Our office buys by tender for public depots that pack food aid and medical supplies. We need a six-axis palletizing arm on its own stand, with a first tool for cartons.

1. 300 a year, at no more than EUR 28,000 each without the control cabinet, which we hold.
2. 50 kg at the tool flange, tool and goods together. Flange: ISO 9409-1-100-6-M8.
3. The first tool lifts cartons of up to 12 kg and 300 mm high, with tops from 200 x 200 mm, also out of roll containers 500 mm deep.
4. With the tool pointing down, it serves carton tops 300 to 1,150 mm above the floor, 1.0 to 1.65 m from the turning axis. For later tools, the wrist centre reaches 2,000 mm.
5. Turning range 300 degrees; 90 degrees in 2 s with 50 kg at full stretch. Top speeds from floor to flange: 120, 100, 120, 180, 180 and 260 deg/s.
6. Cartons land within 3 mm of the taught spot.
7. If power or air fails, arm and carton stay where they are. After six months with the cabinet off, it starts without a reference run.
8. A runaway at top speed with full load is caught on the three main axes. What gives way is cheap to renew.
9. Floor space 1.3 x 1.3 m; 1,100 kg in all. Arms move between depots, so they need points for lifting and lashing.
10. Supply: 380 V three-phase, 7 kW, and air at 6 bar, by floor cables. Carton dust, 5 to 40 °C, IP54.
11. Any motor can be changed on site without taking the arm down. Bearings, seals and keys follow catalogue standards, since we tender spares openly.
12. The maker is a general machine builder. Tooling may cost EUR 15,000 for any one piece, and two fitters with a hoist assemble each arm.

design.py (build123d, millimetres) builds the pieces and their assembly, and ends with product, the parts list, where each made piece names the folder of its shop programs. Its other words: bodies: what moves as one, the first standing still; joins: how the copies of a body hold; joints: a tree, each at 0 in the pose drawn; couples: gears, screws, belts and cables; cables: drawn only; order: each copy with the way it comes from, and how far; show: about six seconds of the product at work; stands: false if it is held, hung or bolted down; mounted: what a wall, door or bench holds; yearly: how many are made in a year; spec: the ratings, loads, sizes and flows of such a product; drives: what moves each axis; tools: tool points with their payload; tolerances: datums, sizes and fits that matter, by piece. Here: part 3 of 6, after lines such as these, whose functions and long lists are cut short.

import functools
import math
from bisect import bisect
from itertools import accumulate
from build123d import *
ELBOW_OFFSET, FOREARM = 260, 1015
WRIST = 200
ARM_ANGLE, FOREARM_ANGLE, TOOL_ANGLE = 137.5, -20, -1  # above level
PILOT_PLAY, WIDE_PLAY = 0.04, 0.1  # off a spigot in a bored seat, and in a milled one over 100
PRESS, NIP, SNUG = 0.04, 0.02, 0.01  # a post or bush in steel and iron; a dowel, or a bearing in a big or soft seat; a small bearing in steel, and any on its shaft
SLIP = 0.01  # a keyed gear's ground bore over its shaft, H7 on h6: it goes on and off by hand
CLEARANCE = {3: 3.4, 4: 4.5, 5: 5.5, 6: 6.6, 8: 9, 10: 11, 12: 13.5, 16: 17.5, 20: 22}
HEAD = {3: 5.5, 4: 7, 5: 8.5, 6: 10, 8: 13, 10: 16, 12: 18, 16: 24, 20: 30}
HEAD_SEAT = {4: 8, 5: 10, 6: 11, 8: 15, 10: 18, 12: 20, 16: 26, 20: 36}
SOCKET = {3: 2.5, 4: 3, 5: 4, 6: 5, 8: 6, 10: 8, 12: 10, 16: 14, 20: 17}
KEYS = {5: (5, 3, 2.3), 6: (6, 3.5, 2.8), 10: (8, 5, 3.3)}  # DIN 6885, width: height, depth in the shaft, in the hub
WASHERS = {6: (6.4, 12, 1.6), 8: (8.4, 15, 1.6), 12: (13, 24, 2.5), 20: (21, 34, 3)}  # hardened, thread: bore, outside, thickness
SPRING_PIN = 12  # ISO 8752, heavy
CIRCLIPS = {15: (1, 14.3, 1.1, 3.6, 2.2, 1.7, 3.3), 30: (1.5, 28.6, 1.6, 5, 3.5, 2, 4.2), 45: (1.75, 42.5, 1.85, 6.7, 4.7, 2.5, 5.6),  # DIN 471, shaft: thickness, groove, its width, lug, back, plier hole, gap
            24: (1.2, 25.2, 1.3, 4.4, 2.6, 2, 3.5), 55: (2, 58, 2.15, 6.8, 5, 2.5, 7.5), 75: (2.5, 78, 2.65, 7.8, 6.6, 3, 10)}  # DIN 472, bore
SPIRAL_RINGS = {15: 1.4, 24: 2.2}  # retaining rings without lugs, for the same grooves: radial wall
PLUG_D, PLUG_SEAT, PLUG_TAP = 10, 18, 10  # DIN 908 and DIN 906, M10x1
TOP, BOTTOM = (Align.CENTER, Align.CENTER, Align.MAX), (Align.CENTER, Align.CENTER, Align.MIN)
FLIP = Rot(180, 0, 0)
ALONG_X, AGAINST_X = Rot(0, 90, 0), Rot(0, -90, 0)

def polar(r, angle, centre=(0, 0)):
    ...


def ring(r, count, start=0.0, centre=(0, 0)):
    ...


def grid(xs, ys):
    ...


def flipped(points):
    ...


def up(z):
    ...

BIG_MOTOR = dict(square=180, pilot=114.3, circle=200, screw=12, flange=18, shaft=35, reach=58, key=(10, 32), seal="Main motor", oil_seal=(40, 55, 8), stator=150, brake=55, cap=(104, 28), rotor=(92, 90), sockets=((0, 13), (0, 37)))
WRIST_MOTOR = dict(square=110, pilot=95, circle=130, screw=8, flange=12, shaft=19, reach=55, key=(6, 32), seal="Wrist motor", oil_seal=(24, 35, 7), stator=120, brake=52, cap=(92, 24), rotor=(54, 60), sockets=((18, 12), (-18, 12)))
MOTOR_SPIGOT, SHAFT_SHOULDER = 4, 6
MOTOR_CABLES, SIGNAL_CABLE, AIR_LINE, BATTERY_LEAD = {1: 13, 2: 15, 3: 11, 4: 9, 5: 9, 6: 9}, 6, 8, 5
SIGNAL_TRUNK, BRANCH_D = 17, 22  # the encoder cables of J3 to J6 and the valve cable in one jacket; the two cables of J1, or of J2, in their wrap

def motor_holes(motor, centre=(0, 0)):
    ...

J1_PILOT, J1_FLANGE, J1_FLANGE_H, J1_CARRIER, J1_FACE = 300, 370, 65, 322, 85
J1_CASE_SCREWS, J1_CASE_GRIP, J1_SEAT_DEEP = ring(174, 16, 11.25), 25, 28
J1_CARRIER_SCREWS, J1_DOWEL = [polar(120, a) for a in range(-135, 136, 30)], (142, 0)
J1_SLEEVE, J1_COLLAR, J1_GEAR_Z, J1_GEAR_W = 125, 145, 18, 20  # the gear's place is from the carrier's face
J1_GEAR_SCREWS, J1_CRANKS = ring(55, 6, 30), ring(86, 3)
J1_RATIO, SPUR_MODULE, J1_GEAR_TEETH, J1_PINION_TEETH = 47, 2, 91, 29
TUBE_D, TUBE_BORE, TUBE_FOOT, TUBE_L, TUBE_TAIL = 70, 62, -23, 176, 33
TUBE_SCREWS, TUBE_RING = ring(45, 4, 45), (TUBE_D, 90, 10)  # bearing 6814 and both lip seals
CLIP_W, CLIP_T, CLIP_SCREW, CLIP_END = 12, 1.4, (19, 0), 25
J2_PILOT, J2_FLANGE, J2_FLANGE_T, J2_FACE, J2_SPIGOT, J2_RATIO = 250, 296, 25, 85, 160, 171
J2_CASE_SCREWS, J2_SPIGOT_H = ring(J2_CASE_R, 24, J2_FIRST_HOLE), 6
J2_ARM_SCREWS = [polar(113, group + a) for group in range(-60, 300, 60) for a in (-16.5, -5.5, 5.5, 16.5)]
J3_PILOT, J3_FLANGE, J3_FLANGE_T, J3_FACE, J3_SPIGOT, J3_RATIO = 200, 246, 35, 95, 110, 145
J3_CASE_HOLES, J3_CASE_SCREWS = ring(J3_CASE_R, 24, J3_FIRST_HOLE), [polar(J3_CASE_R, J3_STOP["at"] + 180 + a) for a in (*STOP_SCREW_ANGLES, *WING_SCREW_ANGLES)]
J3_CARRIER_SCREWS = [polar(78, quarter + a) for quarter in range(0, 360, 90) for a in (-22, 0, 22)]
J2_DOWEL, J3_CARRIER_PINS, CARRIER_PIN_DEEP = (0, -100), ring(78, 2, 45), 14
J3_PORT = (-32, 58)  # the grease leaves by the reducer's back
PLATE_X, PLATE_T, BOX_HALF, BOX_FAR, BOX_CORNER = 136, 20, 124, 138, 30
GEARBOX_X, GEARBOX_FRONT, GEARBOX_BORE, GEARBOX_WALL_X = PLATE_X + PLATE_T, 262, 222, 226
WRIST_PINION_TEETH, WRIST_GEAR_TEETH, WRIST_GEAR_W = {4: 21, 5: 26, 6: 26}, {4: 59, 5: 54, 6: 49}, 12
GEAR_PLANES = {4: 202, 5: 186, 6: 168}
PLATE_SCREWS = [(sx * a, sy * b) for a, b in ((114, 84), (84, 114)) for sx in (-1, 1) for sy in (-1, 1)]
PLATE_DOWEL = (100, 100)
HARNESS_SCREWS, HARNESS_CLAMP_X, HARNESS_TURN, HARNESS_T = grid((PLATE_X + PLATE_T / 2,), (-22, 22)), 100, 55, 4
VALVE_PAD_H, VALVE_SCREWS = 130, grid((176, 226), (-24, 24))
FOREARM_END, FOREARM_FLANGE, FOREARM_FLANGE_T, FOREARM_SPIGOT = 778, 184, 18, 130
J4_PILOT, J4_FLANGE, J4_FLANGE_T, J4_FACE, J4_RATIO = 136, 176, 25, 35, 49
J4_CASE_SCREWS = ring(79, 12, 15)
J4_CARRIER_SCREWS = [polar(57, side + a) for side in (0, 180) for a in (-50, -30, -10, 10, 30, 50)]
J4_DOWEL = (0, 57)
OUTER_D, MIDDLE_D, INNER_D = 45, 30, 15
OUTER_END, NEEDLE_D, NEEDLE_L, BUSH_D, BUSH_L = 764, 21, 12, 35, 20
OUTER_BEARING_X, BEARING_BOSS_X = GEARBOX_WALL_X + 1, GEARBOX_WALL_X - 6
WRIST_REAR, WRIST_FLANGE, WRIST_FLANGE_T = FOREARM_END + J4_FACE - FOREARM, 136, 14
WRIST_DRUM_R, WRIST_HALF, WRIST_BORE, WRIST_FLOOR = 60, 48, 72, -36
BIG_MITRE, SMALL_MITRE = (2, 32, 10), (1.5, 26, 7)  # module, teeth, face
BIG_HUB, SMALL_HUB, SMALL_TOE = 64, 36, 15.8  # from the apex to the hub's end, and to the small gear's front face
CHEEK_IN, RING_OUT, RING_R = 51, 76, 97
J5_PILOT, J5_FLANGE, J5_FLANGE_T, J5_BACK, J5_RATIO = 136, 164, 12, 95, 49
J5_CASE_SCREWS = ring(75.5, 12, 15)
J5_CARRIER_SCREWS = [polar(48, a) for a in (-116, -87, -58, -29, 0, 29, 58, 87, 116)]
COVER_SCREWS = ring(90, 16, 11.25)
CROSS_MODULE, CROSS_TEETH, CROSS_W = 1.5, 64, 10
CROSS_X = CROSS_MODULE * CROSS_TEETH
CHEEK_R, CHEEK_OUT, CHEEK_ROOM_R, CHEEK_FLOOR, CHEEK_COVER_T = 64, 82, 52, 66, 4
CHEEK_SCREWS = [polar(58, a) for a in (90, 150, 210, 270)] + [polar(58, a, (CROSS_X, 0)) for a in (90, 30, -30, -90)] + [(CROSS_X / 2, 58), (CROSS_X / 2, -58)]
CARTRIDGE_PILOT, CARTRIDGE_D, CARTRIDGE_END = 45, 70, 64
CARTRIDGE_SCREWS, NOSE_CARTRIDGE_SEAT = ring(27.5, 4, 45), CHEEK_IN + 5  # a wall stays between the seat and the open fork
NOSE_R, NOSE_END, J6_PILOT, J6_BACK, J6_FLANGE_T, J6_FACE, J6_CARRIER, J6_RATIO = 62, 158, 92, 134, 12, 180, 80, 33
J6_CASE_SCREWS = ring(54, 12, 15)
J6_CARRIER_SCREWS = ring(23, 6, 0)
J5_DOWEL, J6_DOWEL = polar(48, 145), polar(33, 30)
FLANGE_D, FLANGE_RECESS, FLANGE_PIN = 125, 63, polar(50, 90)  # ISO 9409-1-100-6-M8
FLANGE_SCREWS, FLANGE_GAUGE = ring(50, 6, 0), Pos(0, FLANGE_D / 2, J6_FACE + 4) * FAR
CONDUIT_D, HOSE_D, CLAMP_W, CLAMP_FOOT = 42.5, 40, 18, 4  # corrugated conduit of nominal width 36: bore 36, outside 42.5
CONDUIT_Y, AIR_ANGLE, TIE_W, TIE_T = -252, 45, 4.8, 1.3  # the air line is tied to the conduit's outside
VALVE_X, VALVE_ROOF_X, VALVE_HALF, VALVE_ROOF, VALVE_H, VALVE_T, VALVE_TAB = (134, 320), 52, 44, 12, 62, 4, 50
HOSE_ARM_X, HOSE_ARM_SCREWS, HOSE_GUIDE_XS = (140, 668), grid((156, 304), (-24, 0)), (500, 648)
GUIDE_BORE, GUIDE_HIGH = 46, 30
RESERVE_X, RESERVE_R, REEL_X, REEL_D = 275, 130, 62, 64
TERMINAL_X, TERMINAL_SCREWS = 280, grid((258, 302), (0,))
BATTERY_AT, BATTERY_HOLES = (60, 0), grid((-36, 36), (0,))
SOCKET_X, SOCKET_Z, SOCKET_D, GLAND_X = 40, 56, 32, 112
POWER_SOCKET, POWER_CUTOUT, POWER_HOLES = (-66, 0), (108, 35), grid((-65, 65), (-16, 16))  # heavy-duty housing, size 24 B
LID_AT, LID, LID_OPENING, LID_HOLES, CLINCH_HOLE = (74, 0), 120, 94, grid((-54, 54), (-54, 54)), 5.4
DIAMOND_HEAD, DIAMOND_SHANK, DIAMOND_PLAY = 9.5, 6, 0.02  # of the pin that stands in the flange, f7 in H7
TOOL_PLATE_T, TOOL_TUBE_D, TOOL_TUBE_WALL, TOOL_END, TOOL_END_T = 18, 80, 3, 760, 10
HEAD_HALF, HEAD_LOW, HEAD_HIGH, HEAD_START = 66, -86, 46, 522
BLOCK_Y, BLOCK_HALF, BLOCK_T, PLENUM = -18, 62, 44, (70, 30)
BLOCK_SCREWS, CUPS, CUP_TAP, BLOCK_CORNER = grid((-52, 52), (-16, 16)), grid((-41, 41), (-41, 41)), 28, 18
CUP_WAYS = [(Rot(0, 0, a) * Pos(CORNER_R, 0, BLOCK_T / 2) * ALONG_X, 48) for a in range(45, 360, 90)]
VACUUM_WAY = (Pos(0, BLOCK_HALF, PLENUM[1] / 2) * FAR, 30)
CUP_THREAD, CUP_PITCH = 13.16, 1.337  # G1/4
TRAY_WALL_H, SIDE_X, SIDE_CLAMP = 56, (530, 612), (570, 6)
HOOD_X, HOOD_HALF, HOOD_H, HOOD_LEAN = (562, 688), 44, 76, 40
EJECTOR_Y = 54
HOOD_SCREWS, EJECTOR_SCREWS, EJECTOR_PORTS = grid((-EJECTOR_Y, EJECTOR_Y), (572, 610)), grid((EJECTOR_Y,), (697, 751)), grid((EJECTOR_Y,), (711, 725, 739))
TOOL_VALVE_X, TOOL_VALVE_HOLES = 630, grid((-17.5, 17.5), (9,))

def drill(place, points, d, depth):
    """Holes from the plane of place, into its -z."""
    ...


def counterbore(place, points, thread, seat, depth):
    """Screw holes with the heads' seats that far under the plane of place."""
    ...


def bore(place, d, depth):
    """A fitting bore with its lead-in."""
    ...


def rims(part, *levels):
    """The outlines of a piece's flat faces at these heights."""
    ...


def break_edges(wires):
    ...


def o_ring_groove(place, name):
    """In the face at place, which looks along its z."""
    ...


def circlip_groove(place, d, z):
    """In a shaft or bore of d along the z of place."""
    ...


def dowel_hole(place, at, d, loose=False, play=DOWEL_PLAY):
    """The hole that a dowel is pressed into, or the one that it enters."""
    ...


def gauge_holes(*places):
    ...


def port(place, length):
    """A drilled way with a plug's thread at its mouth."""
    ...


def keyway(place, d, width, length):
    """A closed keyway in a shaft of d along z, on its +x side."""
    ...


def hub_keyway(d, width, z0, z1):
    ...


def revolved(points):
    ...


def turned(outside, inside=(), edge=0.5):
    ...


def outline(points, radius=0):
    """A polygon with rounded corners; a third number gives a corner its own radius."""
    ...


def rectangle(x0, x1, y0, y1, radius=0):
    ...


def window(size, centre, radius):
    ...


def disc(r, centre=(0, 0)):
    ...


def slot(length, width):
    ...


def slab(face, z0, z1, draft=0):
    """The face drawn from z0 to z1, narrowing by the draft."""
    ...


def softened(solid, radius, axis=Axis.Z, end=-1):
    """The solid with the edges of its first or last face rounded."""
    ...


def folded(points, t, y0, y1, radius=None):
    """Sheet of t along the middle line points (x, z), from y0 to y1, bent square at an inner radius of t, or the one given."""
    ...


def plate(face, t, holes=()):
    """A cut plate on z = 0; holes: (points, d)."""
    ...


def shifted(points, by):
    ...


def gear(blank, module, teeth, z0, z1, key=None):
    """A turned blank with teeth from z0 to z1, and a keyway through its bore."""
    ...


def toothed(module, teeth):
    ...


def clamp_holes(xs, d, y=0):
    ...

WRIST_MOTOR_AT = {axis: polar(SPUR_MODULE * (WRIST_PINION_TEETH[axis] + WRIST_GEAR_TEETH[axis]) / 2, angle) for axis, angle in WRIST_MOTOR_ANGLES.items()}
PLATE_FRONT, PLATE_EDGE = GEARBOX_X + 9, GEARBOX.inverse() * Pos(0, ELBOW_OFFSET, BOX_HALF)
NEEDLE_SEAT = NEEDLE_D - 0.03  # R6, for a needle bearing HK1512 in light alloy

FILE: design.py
def make_motor_plate():
    with BuildPart() as part:
        add(slab(rectangle(-BOX_HALF, BOX_FAR, -BOX_HALF, BOX_HALF, BOX_CORNER), PLATE_X, GEARBOX_X))
        add(turned([(GEARBOX_BORE - WIDE_PLAY, GEARBOX_X, PLATE_FRONT)], edge=0))
        rear = up(PLATE_X) * FLIP
        for at in WRIST_MOTOR_AT.values():
            bore(Pos(*at) * rear, WRIST_MOTOR["pilot"], MOTOR_SPIGOT + 2)
            drill(Pos(*at) * rear, [(0, 0)], 58, PLATE_FRONT - PLATE_X)
            drill(Pos(*at) * rear, motor_holes(WRIST_MOTOR), 8, PLATE_T - 3)
        counterbore(rear, PLATE_SCREWS, 8, 9, PLATE_T)
        dowel_hole(up(GEARBOX_X), PLATE_DOWEL, 8, loose=True)
        o_ring_groove(up(GEARBOX_X), "Motor plate")
        drill(PLATE_EDGE, HARNESS_SCREWS, 6, 15)
        bore(up(PLATE_FRONT), NEEDLE_SEAT, NEEDLE_L)
        drill(up(PLATE_FRONT), [(0, 0)], INNER_D + 1, NEEDLE_L + 5)
    return part.part


LOOP_SEAT = Pos(HARNESS_CLAMP_X, 0) * Rot(0, 0, HARNESS_TURN)
LOOP_CLAMP_HOLES = [polar(y, HARNESS_TURN + 90, (HARNESS_CLAMP_X, 0)) for _, y in clamp_holes((0,), CONDUIT_D)]


def make_harness_bracket():
    """Holds the elbow's end of the J3 loop, on the near edge of the motor plate."""
    return plate(rectangle(HARNESS_CLAMP_X - 36, GEARBOX_X, -32, 32, 5), HARNESS_T, [(HARNESS_SCREWS, CLEARANCE[6]), (LOOP_CLAMP_HOLES, 4)])


def pinion_teeth(axis):
    return GEAR_PLANES[axis] - PLATE_X - 1, GEAR_PLANES[axis] - PLATE_X + WRIST_GEAR_W + 1


def pinion_end(axis):
    return max(pinion_teeth(axis)[1], WRIST_MOTOR["reach"] + 5)


def pinion_blank(axis):
    (z0, z1), end = pinion_teeth(axis), pinion_end(axis)
    return dict(outside=[(32, SHAFT_SHOULDER, z0), (toothed(SPUR_MODULE, WRIST_PINION_TEETH[axis]), z0, z1)] + [(32, z1, end)] * (z1 < end), inside=[(WRIST_MOTOR["shaft"] + SLIP, SHAFT_SHOULDER, end)], edge=0.3)


def wrist_pinion(axis):
    return gear(pinion_blank(axis), SPUR_MODULE, WRIST_PINION_TEETH[axis], *pinion_teeth(axis), key=6)


def make_j4_pinion():
    return wrist_pinion(4)


def make_j5_pinion():
    return wrist_pinion(5)


def make_j6_pinion():
    return wrist_pinion(6)


RIMS = {axis: (toothed(SPUR_MODULE, teeth), 0, WRIST_GEAR_W) for axis, teeth in WRIST_GEAR_TEETH.items()}
SHIM = 0.5  # nominal: each mitre gear's mesh is set by the choice of its shim
J4_HUB, J4_RECESS = OUTER_BEARING_X - GEAR_PLANES[4], 5
J4_GEAR = dict(outside=[RIMS[4], (58, WRIST_GEAR_W, J4_HUB - 2), (54, J4_HUB - 2, J4_HUB)], inside=[(64, 0, J4_RECESS), (OUTER_D + SLIP, J4_RECESS, J4_HUB)], edge=0.3)
J5_GEAR = dict(outside=[RIMS[5]], inside=[(MIDDLE_D + SLIP, 0, WRIST_GEAR_W)], edge=0.3)
J6_GEAR = dict(outside=[RIMS[6]], inside=[(INNER_D + SLIP, 0, WRIST_GEAR_W)], edge=0.3)


def make_j4_gear():
    return gear(J4_GEAR, SPUR_MODULE, WRIST_GEAR_TEETH[4], 0, WRIST_GEAR_W, key=6)


def make_j5_gear():
    return gear(J5_GEAR, SPUR_MODULE, WRIST_GEAR_TEETH[5], 0, WRIST_GEAR_W, key=5)


def make_j6_gear():
    return gear(J6_GEAR, SPUR_MODULE, WRIST_GEAR_TEETH[6], 0, WRIST_GEAR_W, key=5)


def beside(d, z0, z1):
    """Where the two circlips stand that hold what lies from z0 to z1."""
    return [z0 - CIRCLIPS[d][0], z1]


# Each shaft is fixed at one end and floats at the other. The outer tube is fixed in the elbow and slides in the J4 reducer. The middle tube is fixed in the wrist,
# and the inner shaft in its nose, each right behind its mitre gear; their rear ends slide in the bush and the needle bearing.
# In the nose the outer rings stand between a shoulder and a spiral ring; inner rings, spacer, shims and mitre gear stand between a spiral ring and a circlip.
# keys: station and length; the tubes' thin walls take keys under the size that DIN 6885 gives their diameter
PINION_BEARING_X, MIDDLE_END = -BIG_HUB - SHIM - 13, FOREARM - SMALL_HUB - SHIM
NOSE_SPACER, NOSE_BORE = 4, 24
NOSE_RING_X, NOSE_SEAT = MIDDLE_END - NOSE_SPACER, NOSE_BORE - SNUG
NOSE_BEARING_XS = (NOSE_RING_X - 10, NOSE_RING_X - 5)
OUTER_TUBE = dict(d=OUTER_D, hollow=34, ends=(GEAR_PLANES[4] - 1, OUTER_END), key=6, keys=[(OUTER_BEARING_X - 10, 18), (OUTER_END - 17, 25)],
                  clips=beside(OUTER_D, GEAR_PLANES[4] + J4_RECESS, OUTER_BEARING_X + 16))

MIDDLE_TUBE = dict(d=MIDDLE_D, hollow=20, ends=(GEAR_PLANES[5] - 4, MIDDLE_END), key=5, keys=[(GEAR_PLANES[5] + 6, 10), (FOREARM - BIG_HUB + 6.5, 12)],
                   clips=beside(MIDDLE_D, GEAR_PLANES[5], GEAR_PLANES[5] + WRIST_GEAR_W) + [FOREARM + PINION_BEARING_X - CIRCLIPS[MIDDLE_D][0]])
INNER_SHAFT = dict(d=INNER_D, hollow=0, ends=(PLATE_FRONT - NEEDLE_L - 2, FOREARM - 12), key=5, keys=[(GEAR_PLANES[6] + 6, 10), (FOREARM - 27, 12)],
                   clips=beside(INNER_D, GEAR_PLANES[6], GEAR_PLANES[6] + WRIST_GEAR_W) + beside(INNER_D, NOSE_BEARING_XS[0], FOREARM - SMALL_TOE + SHIM))
CROSS_GEAR_Z = CHEEK_FLOOR + 2
CROSS_SHAFT = dict(d=INNER_D, hollow=0, ends=(16, CROSS_GEAR_Z + CROSS_W + 2.5), key=5, keys=[(27, 12), (CROSS_GEAR_Z + 3, 12)], clips=[CROSS_GEAR_Z + CROSS_W])
SHAFT_EDGE = 0.3


def shaft(d, hollow, ends, key, keys, clips):
    with BuildPart() as part:
        add(turned([(d, *ends)], edge=SHAFT_EDGE))
        if hollow:
            drill(up(ends[1]), [(0, 0)], hollow, ends[1] - ends[0])
        for z, length in keys:
            keyway(up(z), d, key, length)
        for z in clips:
            circlip_groove(up(0), d, z)
    return part.part


def make_outer_tube():
    """The bush sits past the gear and its keyway."""
    rear = OUTER_TUBE["ends"][0]
    with BuildPart() as part:
        add(shaft(**OUTER_TUBE))
        drill(up(rear) * FLIP, [(0, 0)], BUSH_D - PRESS, OUTER_BEARING_X + BUSH_L - rear)
    return part.part


def make_middle_tube():
    with BuildPart() as part:
        add(shaft(**MIDDLE_TUBE))
        drill(up(MIDDLE_END), [(0, 0)], NOSE_SEAT, MIDDLE_END - NOSE_BEARING_XS[0])  # two bearings 6802, ahead of the keyway
        circlip_groove(up(0), NOSE_BORE, NOSE_RING_X)
    return part.part


def make_inner_shaft():
    return shaft(**INNER_SHAFT)


# ================================================================ wrist
PINION_NOSE = -BIG_HUB + 6
PINION_CARTRIDGE = dict(outside=[(WRIST_BORE - PILOT_PLAY, WRIST_REAR - 4.5, WRIST_REAR), (79.5, WRIST_REAR, WRIST_REAR + 5), (WRIST_BORE - PILOT_PLAY, WRIST_REAR + 5, WRIST_REAR + 32), (65, WRIST_REAR + 32, PINION_NOSE)],
                        inside=[(52, WRIST_REAR - 4.5, PINION_BEARING_X - 14), (47, PINION_BEARING_X - 14, PINION_BEARING_X), (55 - NIP, PINION_BEARING_X, PINION_NOSE)])
CROSS_BEARING_ZS = (SMALL_HUB + SHIM, CARTRIDGE_END - SHIM - 9)
CROSS_CARTRIDGE, NOSE_CARTRIDGE = [dict(outside=[(CARTRIDGE_PILOT - PILOT_PLAY, SMALL_HUB + SHIM, seat), (CARTRIDGE_D, seat, CARTRIDGE_END - SHIM)],
                                        inside=[(32 - SNUG, SMALL_HUB + SHIM, CROSS_BEARING_ZS[0] + 9), (27, CROSS_BEARING_ZS[0] + 9, CROSS_BEARING_ZS[1]), (32 - SNUG, CROSS_BEARING_ZS[1], CARTRIDGE_END - SHIM)])
                                   for seat in (WRIST_HALF, NOSE_CARTRIDGE_SEAT)]
CROSS_HEADS, NOSE_HEADS, PULLER_HOLES = WRIST_HALF + 10, NOSE_CARTRIDGE_SEAT + 5, ring(36, 2, 90)
CROSS_GEAR = dict(outside=[(26, CARTRIDGE_END, CROSS_GEAR_Z), (toothed(CROSS_MODULE, CROSS_TEETH), CROSS_GEAR_Z, CROSS_GEAR_Z + CROSS_W)], inside=[(INNER_D + SLIP, CARTRIDGE_END, CROSS_GEAR_Z + CROSS_W)], edge=0.3)
COVER_RIM, COVER_TOP, COVER_GRIP, COVER_PLUG = 101, 118, 18, (20, 14)
COVER_ROOF, COVER_BLANKS = 12, [(10, -26), (28, -10)]  # screws that close the threads which the cover is drawn off by
WRIST_COVER = dict(outside=[(2 * RING_R, RING_OUT, COVER_RIM - 4), (2 * RING_R, 2 * RING_R - 5, COVER_RIM - 4, COVER_RIM), (132, 108, COVER_RIM, COVER_TOP)],
                   inside=[(J5_FLANGE, RING_OUT, J5_BACK + 1), (100, J5_BACK + 1, COVER_TOP - COVER_ROOF), (0, COVER_TOP - COVER_ROOF, COVER_TOP)])
TOOL_FLANGE = dict(outside=[(FLANGE_D, J6_FACE - 3, WRIST)], inside=[(J6_CARRIER, J6_FACE - 3, J6_FACE), (0, J6_FACE, WRIST - 6), (FLANGE_RECESS, WRIST - 6, WRIST)], edge=0.8)
FLANGE_GRIP = 5.5


def make_pinion_cartridge():
    """Carries the front bearing and the seal of the middle tube, and centres the wrist body on the J4 reducer."""
    with BuildPart() as part:
        add(turned(**PINION_CARTRIDGE))
        circlip_groove(up(0), 55, -BIG_HUB - SHIM)
    return part.part


def bearing_cartridge(blank, heads):
    with BuildPart() as part:
        add(turned(**blank))
        counterbore(up(CARTRIDGE_END), CARTRIDGE_SCREWS, 5, CARTRIDGE_END - heads, CARTRIDGE_END - WRIST_HALF)
    return part.part


def make_cross_cartridge():
    return bearing_cartridge(CROSS_CARTRIDGE, CROSS_HEADS)


def make_nose_cartridge():
    return bearing_cartridge(NOSE_CARTRIDGE, NOSE_HEADS)


def make_cross_shaft():
    return shaft(**CROSS_SHAFT)


def make_cross_gear():
    with BuildPart() as part:
        add(gear(CROSS_GEAR, CROSS_MODULE, CROSS_TEETH, CROSS_GEAR_Z, CROSS_GEAR_Z + CROSS_W, key=5))
        drill(up(CROSS_GEAR_Z + CROSS_W), PULLER_HOLES, 6, CROSS_W)
    return part.part


def make_wrist_cover():
    with BuildPart() as part:
        add(turned(**WRIST_COVER))
        counterbore(up(COVER_RIM), COVER_SCREWS, 5, COVER_RIM - RING_OUT - COVER_GRIP, COVER_RIM - RING_OUT)
        drill(up(COVER_TOP), [COVER_PLUG], PLUG_D, COVER_ROOF)
        drill(up(COVER_TOP), COVER_BLANKS, 5, 9)
    return part.part


def make_cheek_cover():
    """Closes the J6 spur gears on the far side."""
    return plate(slot(CROSS_X + 2 * CHEEK_R, 2 * CHEEK_R).moved(Pos(CROSS_X / 2, 0)), CHEEK_COVER_T, [(CHEEK_SCREWS, CLEARANCE[4])])


def make_tool_flange():
    """ISO 9409-1-100-6-M8."""
    with BuildPart() as part:
        add(turned(**TOOL_FLANGE))
        counterbore(up(WRIST - 6), J6_CARRIER_SCREWS, 8, WRIST - 6 - J6_FACE - FLANGE_GRIP, WRIST - 6 - J6_FACE)
        drill(up(WRIST), FLANGE_SCREWS, 8, 17)
        drill(up(WRIST), [FLANGE_PIN], 8, 10)
        dowel_hole(up(J6_FACE) * FLIP, *flipped([J6_DOWEL]), 6)
        gauge_holes(FLANGE_GAUGE)
    return part.part


# ================================================================ air supply on the elbow: x along the forearm, z up from the pad
def make_valve_bracket():
    t, wall = VALVE_T, -VALVE_HALF + VALVE_T / 2
    with BuildPart() as part:
        add(Rot(0, 0, 90) * folded([(VALVE_HALF, t / 2), (wall, t / 2), (wall, VALVE_H - t / 2), (VALVE_ROOF, VALVE_H - t / 2)], t, -VALVE_X[1], -VALVE_X[0]))
        add(folded([(VALVE_X[0] + 5, VALVE_H - t / 2), (VALVE_ROOF_X, VALVE_H - t / 2), (VALVE_ROOF_X, VALVE_H - VALVE_TAB)], t, -VALVE_HALF + 12, VALVE_ROOF))
        drill(up(t), VALVE_SCREWS, CLEARANCE[6], t)
        drill(up(t), TERMINAL_SCREWS, CLEARANCE[5], t)
        drill(up(VALVE_H), [p for p in VALVE_SCREWS if p[1] < 0], 8, t)
        drill(up(VALVE_H), HOSE_ARM_SCREWS, CLEARANCE[6], t)
    return part.part


HOSE_ARM_T, HOSE_ANCHOR, REEL_AT = 8, (HOSE_GUIDE_XS[0], 2 * RESERVE_R), (REEL_X, RESERVE_R)
HOSE_HOLES, REEL_SCREWS = clamp_holes(HOSE_GUIDE_XS, GUIDE_BORE) + clamp_holes(HOSE_ANCHOR[:1], HOSE_D, HOSE_ANCHOR[1]), grid((-14, 14), (0,))


def hose_arm_blank():
    """A spine under the guides, with one branch to the hose's fixed end and one to the spring reel."""
    (x0, x1), (ax, ay), (rx, ry) = HOSE_ARM_X, HOSE_ANCHOR, REEL_AT
    shape = outline([(x0, -36), (ax - 50, -36), (ax - 20, -40), (x1, -40), (x1, 40), (ax + 30, 40), (ax + 16, ay + 38), (ax - 16, ay + 38), (ax - 40, 36), (x0 + 70, 36),
                     (rx + 26, ry + 22), (rx - 26, ry + 22), (rx - 26, ry - 14), (x0, 14)], 8)
    return plate(shape, HOSE_ARM_T, [(HOSE_ARM_SCREWS, 6), (HOSE_HOLES, 4), (shifted(REEL_SCREWS, REEL_AT), CLEARANCE[6])])


def make_hose_arm():
    with BuildPart() as part:
        add(hose_arm_blank())
        break_edges(rims(part, 0, HOSE_ARM_T))
    return part.part


# ================================================================ tool
TOOL_PLATE = dict(outside=[(FLANGE_RECESS - PILOT_PLAY, WRIST - 5, WRIST), (FLANGE_D - 1, WRIST, WRIST + TOOL_PLATE_T)], inside=[(40, WRIST - 5, WRIST + TOOL_PLATE_T)], edge=0.8)
TOOL_GRIP, DECK_T, BLOCK_GRIP = 9, 4, 35


def make_tool_plate():
    with BuildPart() as part:
        add(turned(**TOOL_PLATE))
        top = up(WRIST + TOOL_PLATE_T)
        counterbore(top, FLANGE_SCREWS, 8, TOOL_PLATE_T - TOOL_GRIP, TOOL_PLATE_T)
        drill(top, [FLANGE_PIN], DIAMOND_SHANK - NIP, TOOL_PLATE_T)
    return part.part


def make_tool_tube():
    ends = (WRIST + TOOL_PLATE_T, TOOL_END)
    return turned([(TOOL_TUBE_D, *ends)], [(TOOL_TUBE_D - 2 * TOOL_TUBE_WALL, *ends)], 0)


def make_tool_end():
    return plate(rectangle(-HEAD_HALF - 2, HEAD_HALF + 2, HEAD_LOW - 2, HEAD_HIGH + 4, 6), TOOL_END_T, [(shifted(BLOCK_SCREWS, (0, BLOCK_Y)), 8)])


def make_tool_tray():
    """A channel under the tube, along y from its welded end."""
    x = HEAD_HALF - 1.5
    with BuildPart() as part:
        add(folded([(-x, TRAY_WALL_H), (-x, 1.5), (x, 1.5), (x, TRAY_WALL_H)], 3, HEAD_START - TOOL_END, 0))
    return part.part


TOOL_VALVE_SCREWS = [(y, TOOL_VALVE_X - x) for x, y in TOOL_VALVE_HOLES]
SIDE_HOLES = clamp_holes(SIDE_CLAMP[:1], HOSE_D, SIDE_CLAMP[1])


def make_tool_deck():
    shape = outline([(-HEAD_HALF, HEAD_START, 8), (HEAD_HALF, HEAD_START, 8), (HEAD_HALF, TOOL_END, 0), (-HEAD_HALF, TOOL_END, 0)])
    return plate(shape, DECK_T, [(HOOD_SCREWS, 4), (TOOL_VALVE_SCREWS, 3), (EJECTOR_SCREWS, CLEARANCE[5]), (EJECTOR_PORTS, 10)])


def make_tool_side():
    """Ties the deck to the tray; the near one carries the hose's last clamp."""
    return plate(rectangle(*SIDE_X, HEAD_LOW + TRAY_WALL_H, HEAD_HIGH - DECK_T), DECK_T, [(SIDE_HOLES, 4)])


def make_valve_hood():
    """Leans toward the wrist; y along the tool."""
    t, x, (y0, y1) = 2, HOOD_HALF - 1, HOOD_X
    lean = lambda y, s: outline([(y, -5), (y, 8), (y - HOOD_LEAN, HOOD_H - 8), (y - HOOD_LEAN, HOOD_H + 5), (y + s * 100, HOOD_H + 5), (y + s * 100, -5)])
    with BuildPart() as part:
        add(folded([(-x - 22, t / 2), (-x, t / 2), (-x, HOOD_H - t / 2), (x, HOOD_H - t / 2), (x, t / 2), (x + 22, t / 2)], t, y0 - HOOD_LEAN - 5, y1 + 5))
        add([Plane.YZ.location * slab(lean(y, s), -80, 80) for y, s in ((y0, -1), (y1, 1))], mode=Mode.SUBTRACT)
        drill(up(t), HOOD_SCREWS, CLEARANCE[4], t)
    return part.part


def make_vacuum_block():
    with BuildPart() as part:
        extrude(rectangle(-BLOCK_HALF, BLOCK_HALF, -BLOCK_HALF, BLOCK_HALF, BLOCK_CORNER), BLOCK_T)
        drill(FLIP, [(0, 0)], *PLENUM)
        counterbore(up(BLOCK_T), BLOCK_SCREWS, 8, BLOCK_T - BLOCK_GRIP, BLOCK_T)
        o_ring_groove(FLIP, "Vacuum block")
        drill(up(BLOCK_T), CUPS, CUP_THREAD, CUP_TAP)
        for way in (VACUUM_WAY, *CUP_WAYS):
            port(*way)
    return part.part


# ================================================================ standard parts
@functools.cache
def make_cap_screw(d, length):
    """ISO 4762."""
    with BuildPart() as part:
        add(revolved([(0, -length), (0.44 * d, -length), (d / 2, 0.06 * d - length), (d / 2, 0), (HEAD[d] / 2, 0), (HEAD[d] / 2, 0.9 * d), (HEAD[d] / 2 - 0.1 * d, d), (0, d)]))
        with BuildSketch(Plane.XY.offset(d)):
            RegularPolygon(SOCKET[d] / 2, 6, major_radius=False)
        extrude(amount=-0.55 * d, mode=Mode.SUBTRACT)
    return part.part


@functools.cache
def make_button_screw(d, length):
    """ISO 7380."""
    head, high, socket = {3: (5.7, 1.65, 2), 4: (7.6, 2.2, 2.5), 5: (9.5, 2.75, 3), 6: (10.5, 3.3, 4), 8: (14, 4.4, 5)}[d]
    with BuildPart() as part:
        with BuildSketch(Plane.XZ):
            with BuildLine():
                Polyline((0.65 * socket, high), (0, high), (0, -length), (d / 2, -length), (d / 2, 0), (head / 2, 0), (head / 2, 0.15 * high))
                RadiusArc((head / 2, 0.15 * high), (0.65 * socket, high), -0.7 * head)
            make_face()
        revolve(axis=Axis.Z)
        with BuildSketch(Plane.XY.offset(high)):
            RegularPolygon(socket / 2, 6, major_radius=False)
        extrude(amount=-0.6 * high, mode=Mode.SUBTRACT)
    return part.part


def sleeve(d, hole, z0, z1, edge=0):
    return turned([(d, z0, z1)], [(hole, z0, z1)], edge)


def make_nut(d, flats, high):
    with BuildPart() as part:
        with BuildSketch():
            RegularPolygon(flats / 2, 6, major_radius=False)
            Circle(d / 2, mode=Mode.SUBTRACT)
        extrude(amount=high)
    return part.part


def make_dowel(d, length):
    """ISO 2338."""
    return sleeve(d, 0, 0, length, d / 10)


def make_spring_pin(length):
    """ISO 8752, as fitted."""
    with BuildPart() as part:
        add(sleeve(SPRING_PIN + NIP, SPRING_PIN - 5, 0, length, 0.6))
        Box(SPRING_PIN, 1, length, align=(Align.MIN, Align.CENTER, Align.MIN), mode=Mode.SUBTRACT)
    return part.part


def make_washer(d):
    hole, outside, t = WASHERS[d]
    return sleeve(outside, hole, 0, t)


def make_shaft_circlip(d):
    """DIN 471, sprung into its groove, its gap toward -y."""
    t, groove, _, lug, back, hole, gap = CIRCLIPS[d]
    r, across = groove / 2, gap / 2 + hole
    with BuildPart() as part:
        with BuildSketch() as flat:
            with Locations((0, 0.2 * back)):
                Circle(r + 0.8 * back)
            with Locations(*grid((-across, across), (-0.6 * r,))):
                Rectangle(2 * hole, r + lug, align=(Align.CENTER, Align.MAX))
            Circle(r + lug, mode=Mode.INTERSECT)
            Circle(r, mode=Mode.SUBTRACT)
            Rectangle(gap, r + 2 * lug, align=(Align.CENTER, Align.MAX), mode=Mode.SUBTRACT)
            fillet(flat.vertices(), 0.15 * back)
            with Locations(*grid((-across, across), (-math.sqrt((r + lug - hole) ** 2 - across**2),))):
                Circle(hole / 2, mode=Mode.SUBTRACT)
        extrude(amount=t)
    return part.part


def make_bore_circlip(d):
    """DIN 472, sprung into its groove, its gap toward -y."""
    t, groove, _, lug, back, hole, gap = CIRCLIPS[d]
    r, across = groove / 2, gap / 2 + hole
    with BuildPart() as part:
        with BuildSketch():
            add(disc(r) - disc(r - lug))
            Rectangle(gap + 4 * hole, d, align=(Align.CENTER, Align.MAX), mode=Mode.INTERSECT)
            add(disc(r) - disc(r - 0.8 * back, (0, -0.2 * back)))
            Rectangle(gap, d, align=(Align.CENTER, Align.MAX), mode=Mode.SUBTRACT)
            with Locations(*grid((-across, across), (-math.sqrt((r - lug + hole) ** 2 - across**2),))):
                Circle(hole / 2, mode=Mode.SUBTRACT)
        extrude(amount=t)
    return part.part


def make_spiral_ring(d):
    """Two flat turns, wound into the groove; drawn as one"""
    t, groove, *_ = CIRCLIPS[d]
    edge = groove + math.copysign(2 * SPIRAL_RINGS[d], d - groove)
    return sleeve(max(groove, edge), min(groove, edge), 0, t)


def make_clinch_nut():
    return turned([(CLINCH_HOLE, -0.9, 0), (7.9, 0, 2)], [(4, -0.9, 2)], 0)


def make_diamond_pin():
    """8 x 20, pressed in to its shoulder: its head touches the hole only on two lands, so it clocks the tool and leaves the centring to the spigot."""
    with BuildPart() as part:
        add(turned([(8 - DIAMOND_PLAY, 0, DIAMOND_HEAD), (DIAMOND_SHANK, DIAMOND_HEAD, 20)], edge=0.3))
        for side in (-1, 1):
            add(slab(outline([(-5, side * 0.6), (0, side * 3.2), (5, side * 0.6), (5, side * 5), (-5, side * 5)]), 0, DIAMOND_HEAD), mode=Mode.SUBTRACT)
    return part.part


def make_key(width, length):
    """DIN 6885 A."""
    return plate(slot(length, width), KEYS[width][0])


def make_inner_ring(d, outer, width):
    return sleeve(d + 0.32 * (outer - d), d - SNUG, 0, width)


def make_outer_ring(d, outer, width):
    return sleeve(outer, d + 0.32 * (outer - d) + 0.1, 0, width)


def make_lip_seal(d, outer, width):
    """DIN 3760 A, its lip toward +z."""
    r, big = d / 2 - 0.2, outer / 2 + 0.1
    return revolved([(r + 1, 0), (big, 0), (big, width), (big - 1.5, width), (big - 1.5, 1.5), (r + 3, 1.5), (r + 3, 0.75 * width), (r + 0.8, 0.75 * width), (r, 0.6 * width), (r + 1, 0.35 * width)])


def make_o_ring(inside, cord):
    with BuildPart() as part:
        Torus((inside + cord) / 2, cord / 2)
    return part.part


def make_grease_plug():
    """DIN 908 M10x1, with its sealing ring."""
    with BuildPart() as part:
        add(turned([(PLUG_D, -8, 0), (14, 0, 3)], edge=0.4))
        with BuildSketch(Plane.XY.offset(3)):
            RegularPolygon(2.5, 6, major_radius=False)
        extrude(amount=-5, mode=Mode.SUBTRACT)
    return part.part


def make_taper_plug():
    """DIN 906 M10x1."""
    with BuildPart() as part:
        add(turned([(PLUG_D, -8, 0)], edge=0.4))
        with BuildSketch():
            RegularPolygon(2.5, 6, major_radius=False)
        extrude(amount=-4, mode=Mode.SUBTRACT)
    return part.part


def make_conduit_tie():
    """Closed round the conduit, which lies along z, and the air line on +x."""
    air = ((CONDUIT_D + AIR_LINE) / 2, 0)
    with BuildPart() as part:
        for extra, mode in ((TIE_T, Mode.ADD), (0, Mode.SUBTRACT)):
            big, small, touch = CONDUIT_D / 2 + extra, AIR_LINE / 2 + extra, math.degrees(math.acos((CONDUIT_D - AIR_LINE) / (CONDUIT_D + AIR_LINE)))
            with BuildSketch():
                with BuildLine():
                    arcs = CenterArc((0, 0), big, touch, 360 - 2 * touch), CenterArc(air, small, -touch, 2 * touch)
                    Line(arcs[0] @ 1, arcs[1] @ 0)
                    Line(arcs[1] @ 1, arcs[0] @ 0)
                make_face()
            extrude(amount=TIE_W / 2, both=True, mode=mode)
        with Locations((0, CONDUIT_D / 2 + 3)):
            Box(7, 5, 8)
    return part.part


def make_cable_clip():
    """A P-clip for a cable along y, its legs on +x."""
    loop, bend, centre, upper = (BRANCH_D + CLIP_T) / 2, 1 + CLIP_T / 2, BRANCH_D / 2 + CLIP_T, 1.5 * CLIP_T + 0.2
    fall = math.degrees(math.asin((centre - upper - bend) / (loop + bend)))
    knee = polar(loop + bend, -fall, (0, centre))
    with BuildPart() as part:
        with BuildLine(Plane.XZ) as path:
            Line((CLIP_END, CLIP_T / 2), (0, CLIP_T / 2))
            CenterArc((0, centre), loop, -90, -270 - fall)
            CenterArc(knee, bend, 180 - fall, 90 + fall)
            Line((knee[0], upper), (CLIP_END, upper))
        with BuildSketch(Plane.YZ.offset(CLIP_END)):
            Rectangle(CLIP_W, CLIP_T, align=(Align.CENTER, Align.MIN))
        sweep(path=path.line)
        drill(up(3 * CLIP_T), [CLIP_SCREW], 5.3, 3 * CLIP_T)
        fillet(part.edges().filter_by(Axis.Z).group_by(Axis.X)[-1], 0.4 * CLIP_W)
    return part.part


def make_hose_ring():
    """Slides on the hose, along z; the reel's cord is tied to its eye on -x."""
    with BuildPart() as part:
        add(sleeve(GUIDE_BORE + 6, GUIDE_BORE - 2, -10, 10, 1.2))
        add(plate(window((12, 12), (-GUIDE_BORE / 2 - 7, 0), 4), 5, [([(-GUIDE_BORE / 2 - 8, 0)], 4)]).moved(up(-2.5)))
    return part.part


def make_spring_reel():
    with BuildPart() as part:
        add(sleeve(REEL_D, 0, 0, 38, 3))
        drill(FLIP, REEL_SCREWS, 6, 10)
    return part.part


def make_conduit_clamp(d, high=None):
    """For a conduit along x, whose middle lies that high."""
    centre, foot = high or d / 2 + CLAMP_FOOT, d / 2 + 14
    with BuildPart() as part:
        with BuildSketch(Plane.YZ):
            with Locations((0, centre)):
                Circle(d / 2 + CLAMP_FOOT)
            Rectangle(2 * foot, CLAMP_FOOT, align=(Align.CENTER, Align.MIN))
            Rectangle(d, centre, align=(Align.CENTER, Align.MIN))
            with Locations((0, centre)):
                Circle(d / 2, mode=Mode.SUBTRACT)
        extrude(amount=CLAMP_W / 2, both=True)
        drill(up(CLAMP_FOOT), clamp_holes((0,), d), CLEARANCE[4], CLAMP_FOOT)
    return part.part


# module, teeth, face, bore, hub, the hub's end, key
MITRES = {"Small mitre": (*SMALL_MITRE, INNER_D, 26, SMALL_HUB, 5), "J5 drive mitre": (*BIG_MITRE, MIDDLE_D, 42, BIG_HUB, 5), "J5 driven mitre": (*BIG_MITRE, 20, 42, WRIST_HALF, 6)}
SET_SCREW_L = 5


def set_screw_axis(r, hub_end):
    return Pos(-r, 0, hub_end - (9 if hub_end == BIG_HUB else 6)) * AGAINST_X


def make_set_screw(length=SET_SCREW_L, d=4):
    """ISO 4026."""
    with BuildPart() as part:
        add(turned([(d, -length, 0)], edge=d / 10))
        with BuildSketch():
            RegularPolygon(d / 4, 6, major_radius=False)
        extrude(amount=-0.625 * d, mode=Mode.SUBTRACT)
    return part.part


def mitre_gear(module, teeth, face, hole, hub, hub_end, key):
    """A stock mitre gear along z from its apex, the first tooth and the keyway on +x, the set screw opposite."""
    pitch, lean = module * teeth / 2, math.sqrt(0.5)
    virtual, toe = pitch / lean, 1 - face * lean / pitch
    heel = lambda high: (pitch + high * lean, pitch - high * lean)
    involute = lambda r: math.tan(a := math.acos(min(virtual * math.cos(math.radians(20)) / r, 1))) - a
    half = lambda high: math.degrees((math.pi * module / 4 - 0.09) / virtual + involute(virtual) - involute(virtual + high)) / lean
    flank = [h * module for h in (-1.25, -0.6, 0, 0.55, 1.1)]
    star = [polar(heel(h)[0] / heel(h)[1], 360 * k / teeth + s * half(h)) for k in range(teeth) for s, hs in ((-1, flank), (1, flank[::-1])) for h in hs]
    front, back = [toe * v for v in heel(-1.6 * module)], heel(-2.2 * module)
    with BuildPart() as part:
        add(revolved([((hole + SLIP) / 2, front[1]), tuple(front), tuple(toe * v for v in heel(module)), heel(module), back, (hub / 2, back[1]), (hub / 2, hub_end), ((hole + SLIP) / 2, hub_end)]))
        add(Solid.make_loft([Wire.make_polygon([(x * z, y * z, z) for x, y in star]) for z in (pitch / 2, hub_end + 1)], ruled=True), mode=Mode.INTERSECT)
        hub_keyway(hole, key, 0, hub_end)
        drill(set_screw_axis(hub / 2, hub_end), [(0, 0)], 4, hub / 2)
    return part.part


@functools.cache
def make_small_mitre():
    return mitre_gear(*MITRES["Small mitre"])


def make_j5_drive_mitre():
    return mitre_gear(*MITRES["J5 drive mitre"])


def make_j5_driven_mitre():
    return mitre_gear(*MITRES["J5 driven mitre"])


# ================================================================ servo motors: z along the shaft from the flange, plugs on +x
def motor_section(motor, fluted):
    half = motor["square"] / 2
    cut = 2 * half - (motor["circle"] / 2 + 1.2 * motor["screw"]) * math.sqrt(2)
    with BuildSketch() as sketch:
        Rectangle(2 * half, 2 * half)
        chamfer(sketch.vertices(), cut)
        if fluted:
            step = motor_holes(motor)[0][0] - HEAD[motor["screw"]] / 2 - 3
            for turn in range(0, 360, 90):
                add(Rot(0, 0, turn) * rectangle(step, 2 * half, step, 2 * half, 8), mode=Mode.SUBTRACT)
    return sketch.face()


def motor_sockets(motor):
    """Where the power plug and the encoder plug stand."""
    return [Pos(motor["square"] / 2, y, -motor["stator"] - back) * ALONG_X for y, back in motor["sockets"]]


def make_motor_stator(motor):
    journal, (rotor, stack), flange = motor["shaft"] + 5, motor["rotor"], motor["flange"]
    with BuildPart() as part:
        add(slab(motor_section(motor, False), -flange, 0))
        add(slab(motor_section(motor, True), -motor["stator"], -flange))
        add(sleeve(motor["pilot"] - WIDE_PLAY, 0, 0, MOTOR_SPIGOT))
        drill(up(MOTOR_SPIGOT), [(0, 0)], journal + 0.06, motor["stator"] + MOTOR_SPIGOT)
        bore(up(MOTOR_SPIGOT), *motor["oil_seal"][1:])
        drill(up(-flange - 12), [(0, 0)], rotor + 1.5, stack + 12)
        drill(up(0), motor_holes(motor), CLEARANCE[motor["screw"]], flange)
        o_ring_groove(up(0), motor["seal"])
    return part.part


def make_motor_brake(motor):
    with BuildPart() as part:
        add(slab(motor_section(motor, True), -motor["stator"] - motor["brake"], -motor["stator"]))
        drill(up(-motor["stator"]), [(0, 0)], motor["shaft"] + 1, motor["brake"])
        drill(up(-motor["stator"] - 18), [(0, 0)], motor["rotor"][0] + 12, 7)
        for socket in motor_sockets(motor):
            add(socket * sleeve(22, 14, 0, 9))
    return part.part


def make_motor_encoder(motor):
    back, (d, high) = -motor["stator"] - motor["brake"], motor["cap"]
    return turned([(d - 8, d, back - high, back - high + 4), (d, back - high + 4, back)], [(0, back - high, back - high + 4), (44, back - high + 4, back)], 0)


def make_motor_rotor(motor):
    d, (rotor, stack), front, back = motor["shaft"], motor["rotor"], -motor["flange"] - 18, -motor["stator"] - motor["brake"]
    brake = -motor["stator"] - 19
    with BuildPart() as part:
        add(turned([(38, back - 10, back - 8), (12, back - 8, back), (d, back, brake - 5), (rotor + 8, brake - 5, brake), (d, brake, -motor["stator"] + 1), (d + 5, -motor["stator"] + 1, front - stack),
                    (rotor, front - stack, front), (d + 5, front, SHAFT_SHOULDER), (d, SHAFT_SHOULDER, motor["reach"])], edge=0.4))
        keyway(up(motor_key_z(motor)), d, *motor["key"])
        drill(up(motor["reach"]), [(0, 0)], shaft_end_thread(motor), 20)
    return part.part


def motor_key_z(motor):
    return motor["reach"] - 4 - motor["key"][1] / 2


def shaft_end_thread(motor):
    return 8 if motor["shaft"] > 20 else 6


PLUG_AXIS, PLUG_REACH = 20, 40


def make_motor_plug(d):
    """A keyed, angled quick-lock plug."""
    with BuildPart() as part:
        add(turned([(14, 1, 9), (22, 9, PLUG_AXIS + 11)], edge=1))
        add(up(PLUG_AXIS) * ALONG_X * turned([(20, 0, 26), (20, d + 4, 26, PLUG_REACH)], edge=0))
    return part.part


# ================================================================ cycloidal reducers, z from the case's seat toward the output
RUN = 0.1
J1_SLEEVE_TOP = J1_FACE + J1_GEAR_Z + 3
J1_SEAL_Z = J1_SLEEVE_TOP - TUBE_RING[2] - 1


def race(d, z0, z1, running=False):
    """The bore of a case with the shoulder of its main bearings, or the carrier that runs in it."""
    a, b, play = z0 + round(0.3 * (z1 - z0)), z0 + round(0.6 * (z1 - z0)), RUN * running
    return [(d - play, z0 + 2 * running, a - play / 2), (d - 8 - play, a - play / 2, b + play / 2), (d - play, b + play / 2, z1 + running)]


def make_j1_reducer_case():
    with BuildPart() as part:
        add(turned([(J1_PILOT - WIDE_PLAY, -25, 0), (J1_FLANGE, 0, J1_FLANGE_H - 8), (J1_FLANGE, J1_FLANGE - 16, J1_FLANGE_H - 8, J1_FLANGE_H)], race(280, -25, J1_FLANGE_H), 1))
        drill(up(J1_FLANGE_H), J1_CASE_SCREWS, 25, J1_FLANGE_H - J1_CASE_GRIP)
        drill(up(J1_CASE_GRIP), J1_CASE_SCREWS, CLEARANCE[12], J1_CASE_GRIP)
        o_ring_groove(FLIP, "J1 case")
    return part.part


def make_j1_reducer_carrier():
    with BuildPart() as part:
        add(turned([*race(280, -25, J1_FLANGE_H, True), (J1_CARRIER - WIDE_PLAY, J1_FLANGE_H + 1, J1_FACE)], [(TUBE_D + RUN, TUBE_FOOT, 16 - RUN), (J1_COLLAR + RUN, 16 - RUN, 36 + RUN), (J1_SLEEVE + RUN, 36 + RUN, J1_FACE)], 0.8))
        foot = up(TUBE_FOOT) * FLIP
        counterbore(foot, J1_CARRIER_SCREWS, 16, -TUBE_FOOT, J1_FACE - TUBE_FOOT)
        drill(foot, TUBE_SCREWS, 6, 16)
        drill(foot, J1_CRANKS, 16, J1_FACE - TUBE_FOOT)
        o_ring_groove(foot, "Tube flange")
        dowel_hole(up(J1_FACE), J1_DOWEL, 8, loose=True)
        o_ring_groove(up(J1_FACE), "J1 carrier")
        for at in J1_CARRIER_SCREWS:
            o_ring_groove(Pos(*at, J1_FACE), "J1 screw")
    return part.part


def make_j1_reducer_input():
    with BuildPart() as part:
        add(turned([(J1_COLLAR, 16, 36), (J1_SLEEVE - PILOT_PLAY, 36, J1_SLEEVE_TOP)], [(TUBE_D + 4, 16, J1_SEAL_Z), (TUBE_RING[1], J1_SEAL_Z, J1_SLEEVE_TOP)]))
        drill(up(J1_SLEEVE_TOP), J1_GEAR_SCREWS, 6, 16)
    return part.part

def make_j2_reducer_case():
    with BuildPart() as part:
        add(turned([(J2_PILOT - WIDE_PLAY, -35, 0), (J2_FLANGE, 0, J2_FLANGE_T), (250, J2_FLANGE_T, 60)], race(224, -35, 60), 0.8))
        drill(up(J2_FLANGE_T), J2_CASE_SCREWS, CLEARANCE[10], J2_FLANGE_T)
        o_ring_groove(FLIP, "J2 case")
    return part.part


def make_j2_reducer_carrier():
    with BuildPart() as part:
        add(turned([*race(224, -35, 60, True), (250, 61, J2_FACE), (J2_SPIGOT - WIDE_PLAY, J2_FACE, J2_FACE + J2_SPIGOT_H)], [(58, -33, -8), (32 + RUN, -8, J2_FACE + J2_SPIGOT_H)], 0.8))
        drill(up(70), ring(18, 3), 14, 80)
        drill(up(J2_FACE), J2_ARM_SCREWS, 10, 22)
        dowel_hole(up(J2_FACE), J2_DOWEL, 8, loose=True)
    return part.part


INPUT_GEAR_SEAT = 82


def make_input_gear(end):
    """The reducer's own input gear, keyed and bolted on the motor's shaft: z from the motor's flange."""
    d, reach = BIG_MOTOR["shaft"], BIG_MOTOR["reach"]
    with BuildPart() as part:
        add(turned([(54, SHAFT_SHOULDER + 3, reach + 7), (32, reach + 7, end)], [(d, SHAFT_SHOULDER + 3, reach), (CLEARANCE[8], reach, INPUT_GEAR_SEAT), (HEAD_SEAT[8], INPUT_GEAR_SEAT, end)]))
        hub_keyway(d, 10, 0, reach)
    return part.part


J3_BACK = up(-15) * FLIP * Pos(*J3_PORT)
J3_SEAT_FLOOR = J3_BACK * up(0.2)  # of the lower arm, against which the port's ring seals


def make_j3_reducer_case():
    with BuildPart() as part:
        add(turned([(J3_PILOT - WIDE_PLAY, -15, 0), (J3_FLANGE, 0, J3_FLANGE_T), (196, J3_FLANGE_T, 80)], [(0, -15, -5), *race(180, -5, 80)], 0.8))
        drill(up(J3_FLANGE_T), flipped(J3_CASE_HOLES), CLEARANCE[10], J3_FLANGE_T)
        o_ring_groove(FLIP, "J3 case")
        drill(J3_BACK, [(0, 0)], PLUG_D - 1, 10)
        o_ring_groove(J3_SEAT_FLOOR, "J3 port")
    return part.part


def make_j3_reducer_carrier():
    with BuildPart() as part:
        add(turned([*race(180, -5, 80, True), (196, 81, J3_FACE), (J3_SPIGOT - WIDE_PLAY, J3_FACE, J3_FACE + 6)], [(0, -3, 10), (32 + RUN, 10, 70), (58, 70, J3_FACE + 6)], 0.8))
        drill(up(J3_FACE), J3_CARRIER_SCREWS, 12, 26)
        drill(up(J3_FACE), flipped(J3_CARRIER_PINS), SPRING_PIN, CARRIER_PIN_DEEP + 1)
        o_ring_groove(up(J3_FACE), "J3 carrier")
    return part.part


J4_CASE_GRIP, J5_CARRIER_SEAT, J5_CARRIER_END, J6_CASE_GRIP = 15, 82, 91, 6


def make_j4_reducer_case():
    with BuildPart() as part:
        add(turned([(J4_PILOT - WIDE_PLAY, -25, 0), (J4_FLANGE, 0, J4_FLANGE_T - 8), (J4_FLANGE, J4_FLANGE - 10, J4_FLANGE_T - 8, J4_FLANGE_T)], race(124, -25, J4_FLANGE_T), 0.8))
        counterbore(up(J4_FLANGE_T), J4_CASE_SCREWS, 8, J4_FLANGE_T - J4_CASE_GRIP, J4_FLANGE_T)
        o_ring_groove(FLIP, "J4 case")
    return part.part


def make_j4_reducer_carrier():
    with BuildPart() as part:
        add(turned([*race(124, -25, J4_FLANGE_T, True), (WRIST_FLANGE, J4_FLANGE_T + 1, J4_FACE)], [(60 + RUN, -23, -RUN / 2), (66 + RUN, -RUN / 2, 10 + RUN / 2), (60 + RUN, 10 + RUN / 2, 18), (36, 18, J4_FACE - 5), (WRIST_BORE, J4_FACE - 5, J4_FACE)]))
        drill(up(J4_FACE), J4_CARRIER_SCREWS, 6, 16)
        dowel_hole(up(J4_FACE), J4_DOWEL, 6, loose=True)
        o_ring_groove(up(J4_FACE), "J4 carrier")
    return part.part


def make_j4_reducer_input():
    end = OUTER_END - FOREARM_END + 2
    with BuildPart() as part:
        add(turned([(56, 60, -48, -44), (60, -44, 0), (66, 0, 10), (60, 10, 17)], [(OUTER_D + SLIP, -48, end), (36, end, 17)]))  # with a lead-in for the lip seal, ISO 6194-1
        hub_keyway(OUTER_D, 6, -48, end)
    return part.part


J5_KEY_Z, J6_KEY_Z = 38, 27


def make_j5_reducer_case():
    flange = RING_OUT + J5_FLANGE_T
    with BuildPart() as part:
        add(turned([(J5_PILOT - WIDE_PLAY, 54, RING_OUT), (J5_FLANGE - PILOT_PLAY, RING_OUT, flange), (134, flange, J5_BACK)], [*race(116, 54, J5_CARRIER_END - 1), (116, J5_CARRIER_END - 1, J5_CARRIER_END + 0.5), (12, J5_CARRIER_END + 0.5, J5_BACK)]))
        drill(up(J5_BACK) * Rot(0, 0, FOREARM_ANGLE - TOOL_ANGLE), J5_CARRIER_SCREWS, HEAD_SEAT[8], 4)
        drill(up(flange), J5_CASE_SCREWS, CLEARANCE[6], J5_FLANGE_T)
        o_ring_groove(up(RING_OUT) * FLIP, "J5 case")
    return part.part


def make_j5_reducer_carrier():
    with BuildPart() as part:
        add(turned([(WRIST_BORE - PILOT_PLAY, WRIST_HALF - 4, WRIST_HALF), (116 - RUN, WRIST_HALF, 56), *race(116, 54, J5_CARRIER_END - 1, True)], [(46, WRIST_HALF - 4, 54), (20 + RUN, 54, 62), (32 + RUN, 62, 80), (20 + RUN, 80, J5_CARRIER_END)]))
        counterbore(up(J5_BACK), J5_CARRIER_SCREWS, 8, J5_BACK - J5_CARRIER_SEAT, J5_BACK - WRIST_HALF)
        dowel_hole(up(WRIST_HALF) * FLIP, *flipped([J5_DOWEL]), 8, loose=True)
        o_ring_groove(up(WRIST_HALF) * FLIP, "J5 carrier")
    return part.part


def make_j5_reducer_input():
    with BuildPart() as part:
        add(turned([(20, 28, WRIST_HALF + SHIM), (28, WRIST_HALF + SHIM, 53), (20, 53, 62 + RUN), (32, 62 + RUN, 80 - RUN), (20, 80 - RUN, J5_CARRIER_END)]))
        keyway(up(J5_KEY_Z), 20, 6, 14)
    return part.part


def make_j6_reducer_case():
    flange = NOSE_END + J6_FLANGE_T
    with BuildPart() as part:
        add(turned([(J6_PILOT - PILOT_PLAY, J6_BACK, NOSE_END), (2 * NOSE_R, NOSE_END, flange)], race(76, J6_BACK, flange)))
        counterbore(up(flange), J6_CASE_SCREWS, 5, J6_FLANGE_T - J6_CASE_GRIP, J6_FLANGE_T)
        o_ring_groove(up(NOSE_END) * FLIP, "J6 case")
    return part.part


def make_j6_reducer_carrier():
    flange = NOSE_END + J6_FLANGE_T + 1
    with BuildPart() as part:
        add(turned([*race(76, J6_BACK, flange - 1, True), (J6_CARRIER - PILOT_PLAY, flange, J6_FACE)], [(INNER_D + RUN, J6_BACK + 2, NOSE_END - 12), (26 + RUN, NOSE_END - 12, NOSE_END), (0, NOSE_END, J6_FACE)]))
        drill(up(J6_FACE), J6_CARRIER_SCREWS, 8, 18)
        dowel_hole(up(J6_FACE), J6_DOWEL, 6, loose=True, play=PILOT_PLAY)  # close: it keeps the tool's angle and the zero of J6
    return part.part


def make_j6_reducer_input():
    """z from the apex of its mitre gear."""
    end = NOSE_END - CROSS_X
    with BuildPart() as part:
        add(turned([(INNER_D, 16, SMALL_HUB + SHIM), (21, SMALL_HUB + SHIM, SMALL_HUB + 3.5), (INNER_D, SMALL_HUB + 3.5, end - 12 + RUN), (26, end - 12 + RUN, end - RUN)]))
        keyway(up(J6_KEY_Z), INNER_D, 5, 12)
    return part.part


# ================================================================ electrics and air
SIGNAL_PLUG_END, HOOD_END = 44, 76


def make_panel_socket():
    """Keyed bayonet socket, its mouth toward +z."""
    return turned([(SOCKET_D, -16, 0), (42, 0, 4), (30, 4, 20)], [(24, -16, 20)])


def make_floor_plug():
    return turned([(38, 6, 28), (30, 28, 36), (30, 21, 36, SIGNAL_PLUG_END)], [(30, 6, 21), (0, 21, SIGNAL_PLUG_END)])


def make_power_socket():
    """Bulkhead housing with its two locking levers, its mouth toward +z."""
    with BuildPart() as part:
        add(plate(window((140, 43), (0, 0), 4), 4, [(POWER_HOLES, CLEARANCE[4])]))
        add([slab(window((118, 43), (0, 0), 6), 4, 22), slab(window((110, 35), (0, 0), 3), 22, 32), slab(window((104, 33), (0, 0), 3), -12, 0)])
        add([slab(window((16, 49), (x, 0), 2), 8, 21) for x in (-42, 42)])
    return part.part


def make_power_hood():
    with BuildPart() as part:
        add(softened(slab(window((120, 43), (0, 0), 6), 22, HOOD_END - 14), 4))
        add(sleeve(38, 0, HOOD_END - 15, HOOD_END, 1))
        add(slab(window((110 - PRESS, 35 - PRESS), (0, 0), 3), 22, 33), mode=Mode.SUBTRACT)  # it grips the housing's seal
    return part.part


def make_cable_grommet():
    return turned([(TUBE_BORE + 0.04, -14, 0), (TUBE_D, 0, 6)], [(TUBE_BORE - 3, -14, 2), (TUBE_BORE - 3, TUBE_BORE + 4, 2, 6)], 0.5)


def make_bulkhead_fitting():
    return turned([(16, -12, 0), (24, 0, 22), (18, 22, 44)], [(8.4, -12, 44)])


def make_battery_pack():
    with BuildPart() as part:
        extrude(rectangle(-42, 42, -12, 12, 4), 2)
        add(softened(slab(rectangle(-29, 29, -16, 16, 3), 2, 20), 3))
        drill(up(2), BATTERY_HOLES, CLEARANCE[3], 2)
    return part.part


def make_valve_terminal():
    with BuildPart() as part:
        extrude(rectangle(-34, 34, -35, 35, 3), 18)
        with Locations(*[(x, 0, 18) for x in (-22, 0, 22)]):
            Box(19, 66, 22, align=BOTTOM)
        drill(FLIP, shifted(TERMINAL_SCREWS, (-TERMINAL_X, 0)), 5, 12)
    return part.part


EJECTOR_X, EJECTOR_TAPS = (618, 758), shifted(EJECTOR_SCREWS, (-EJECTOR_Y, 0))
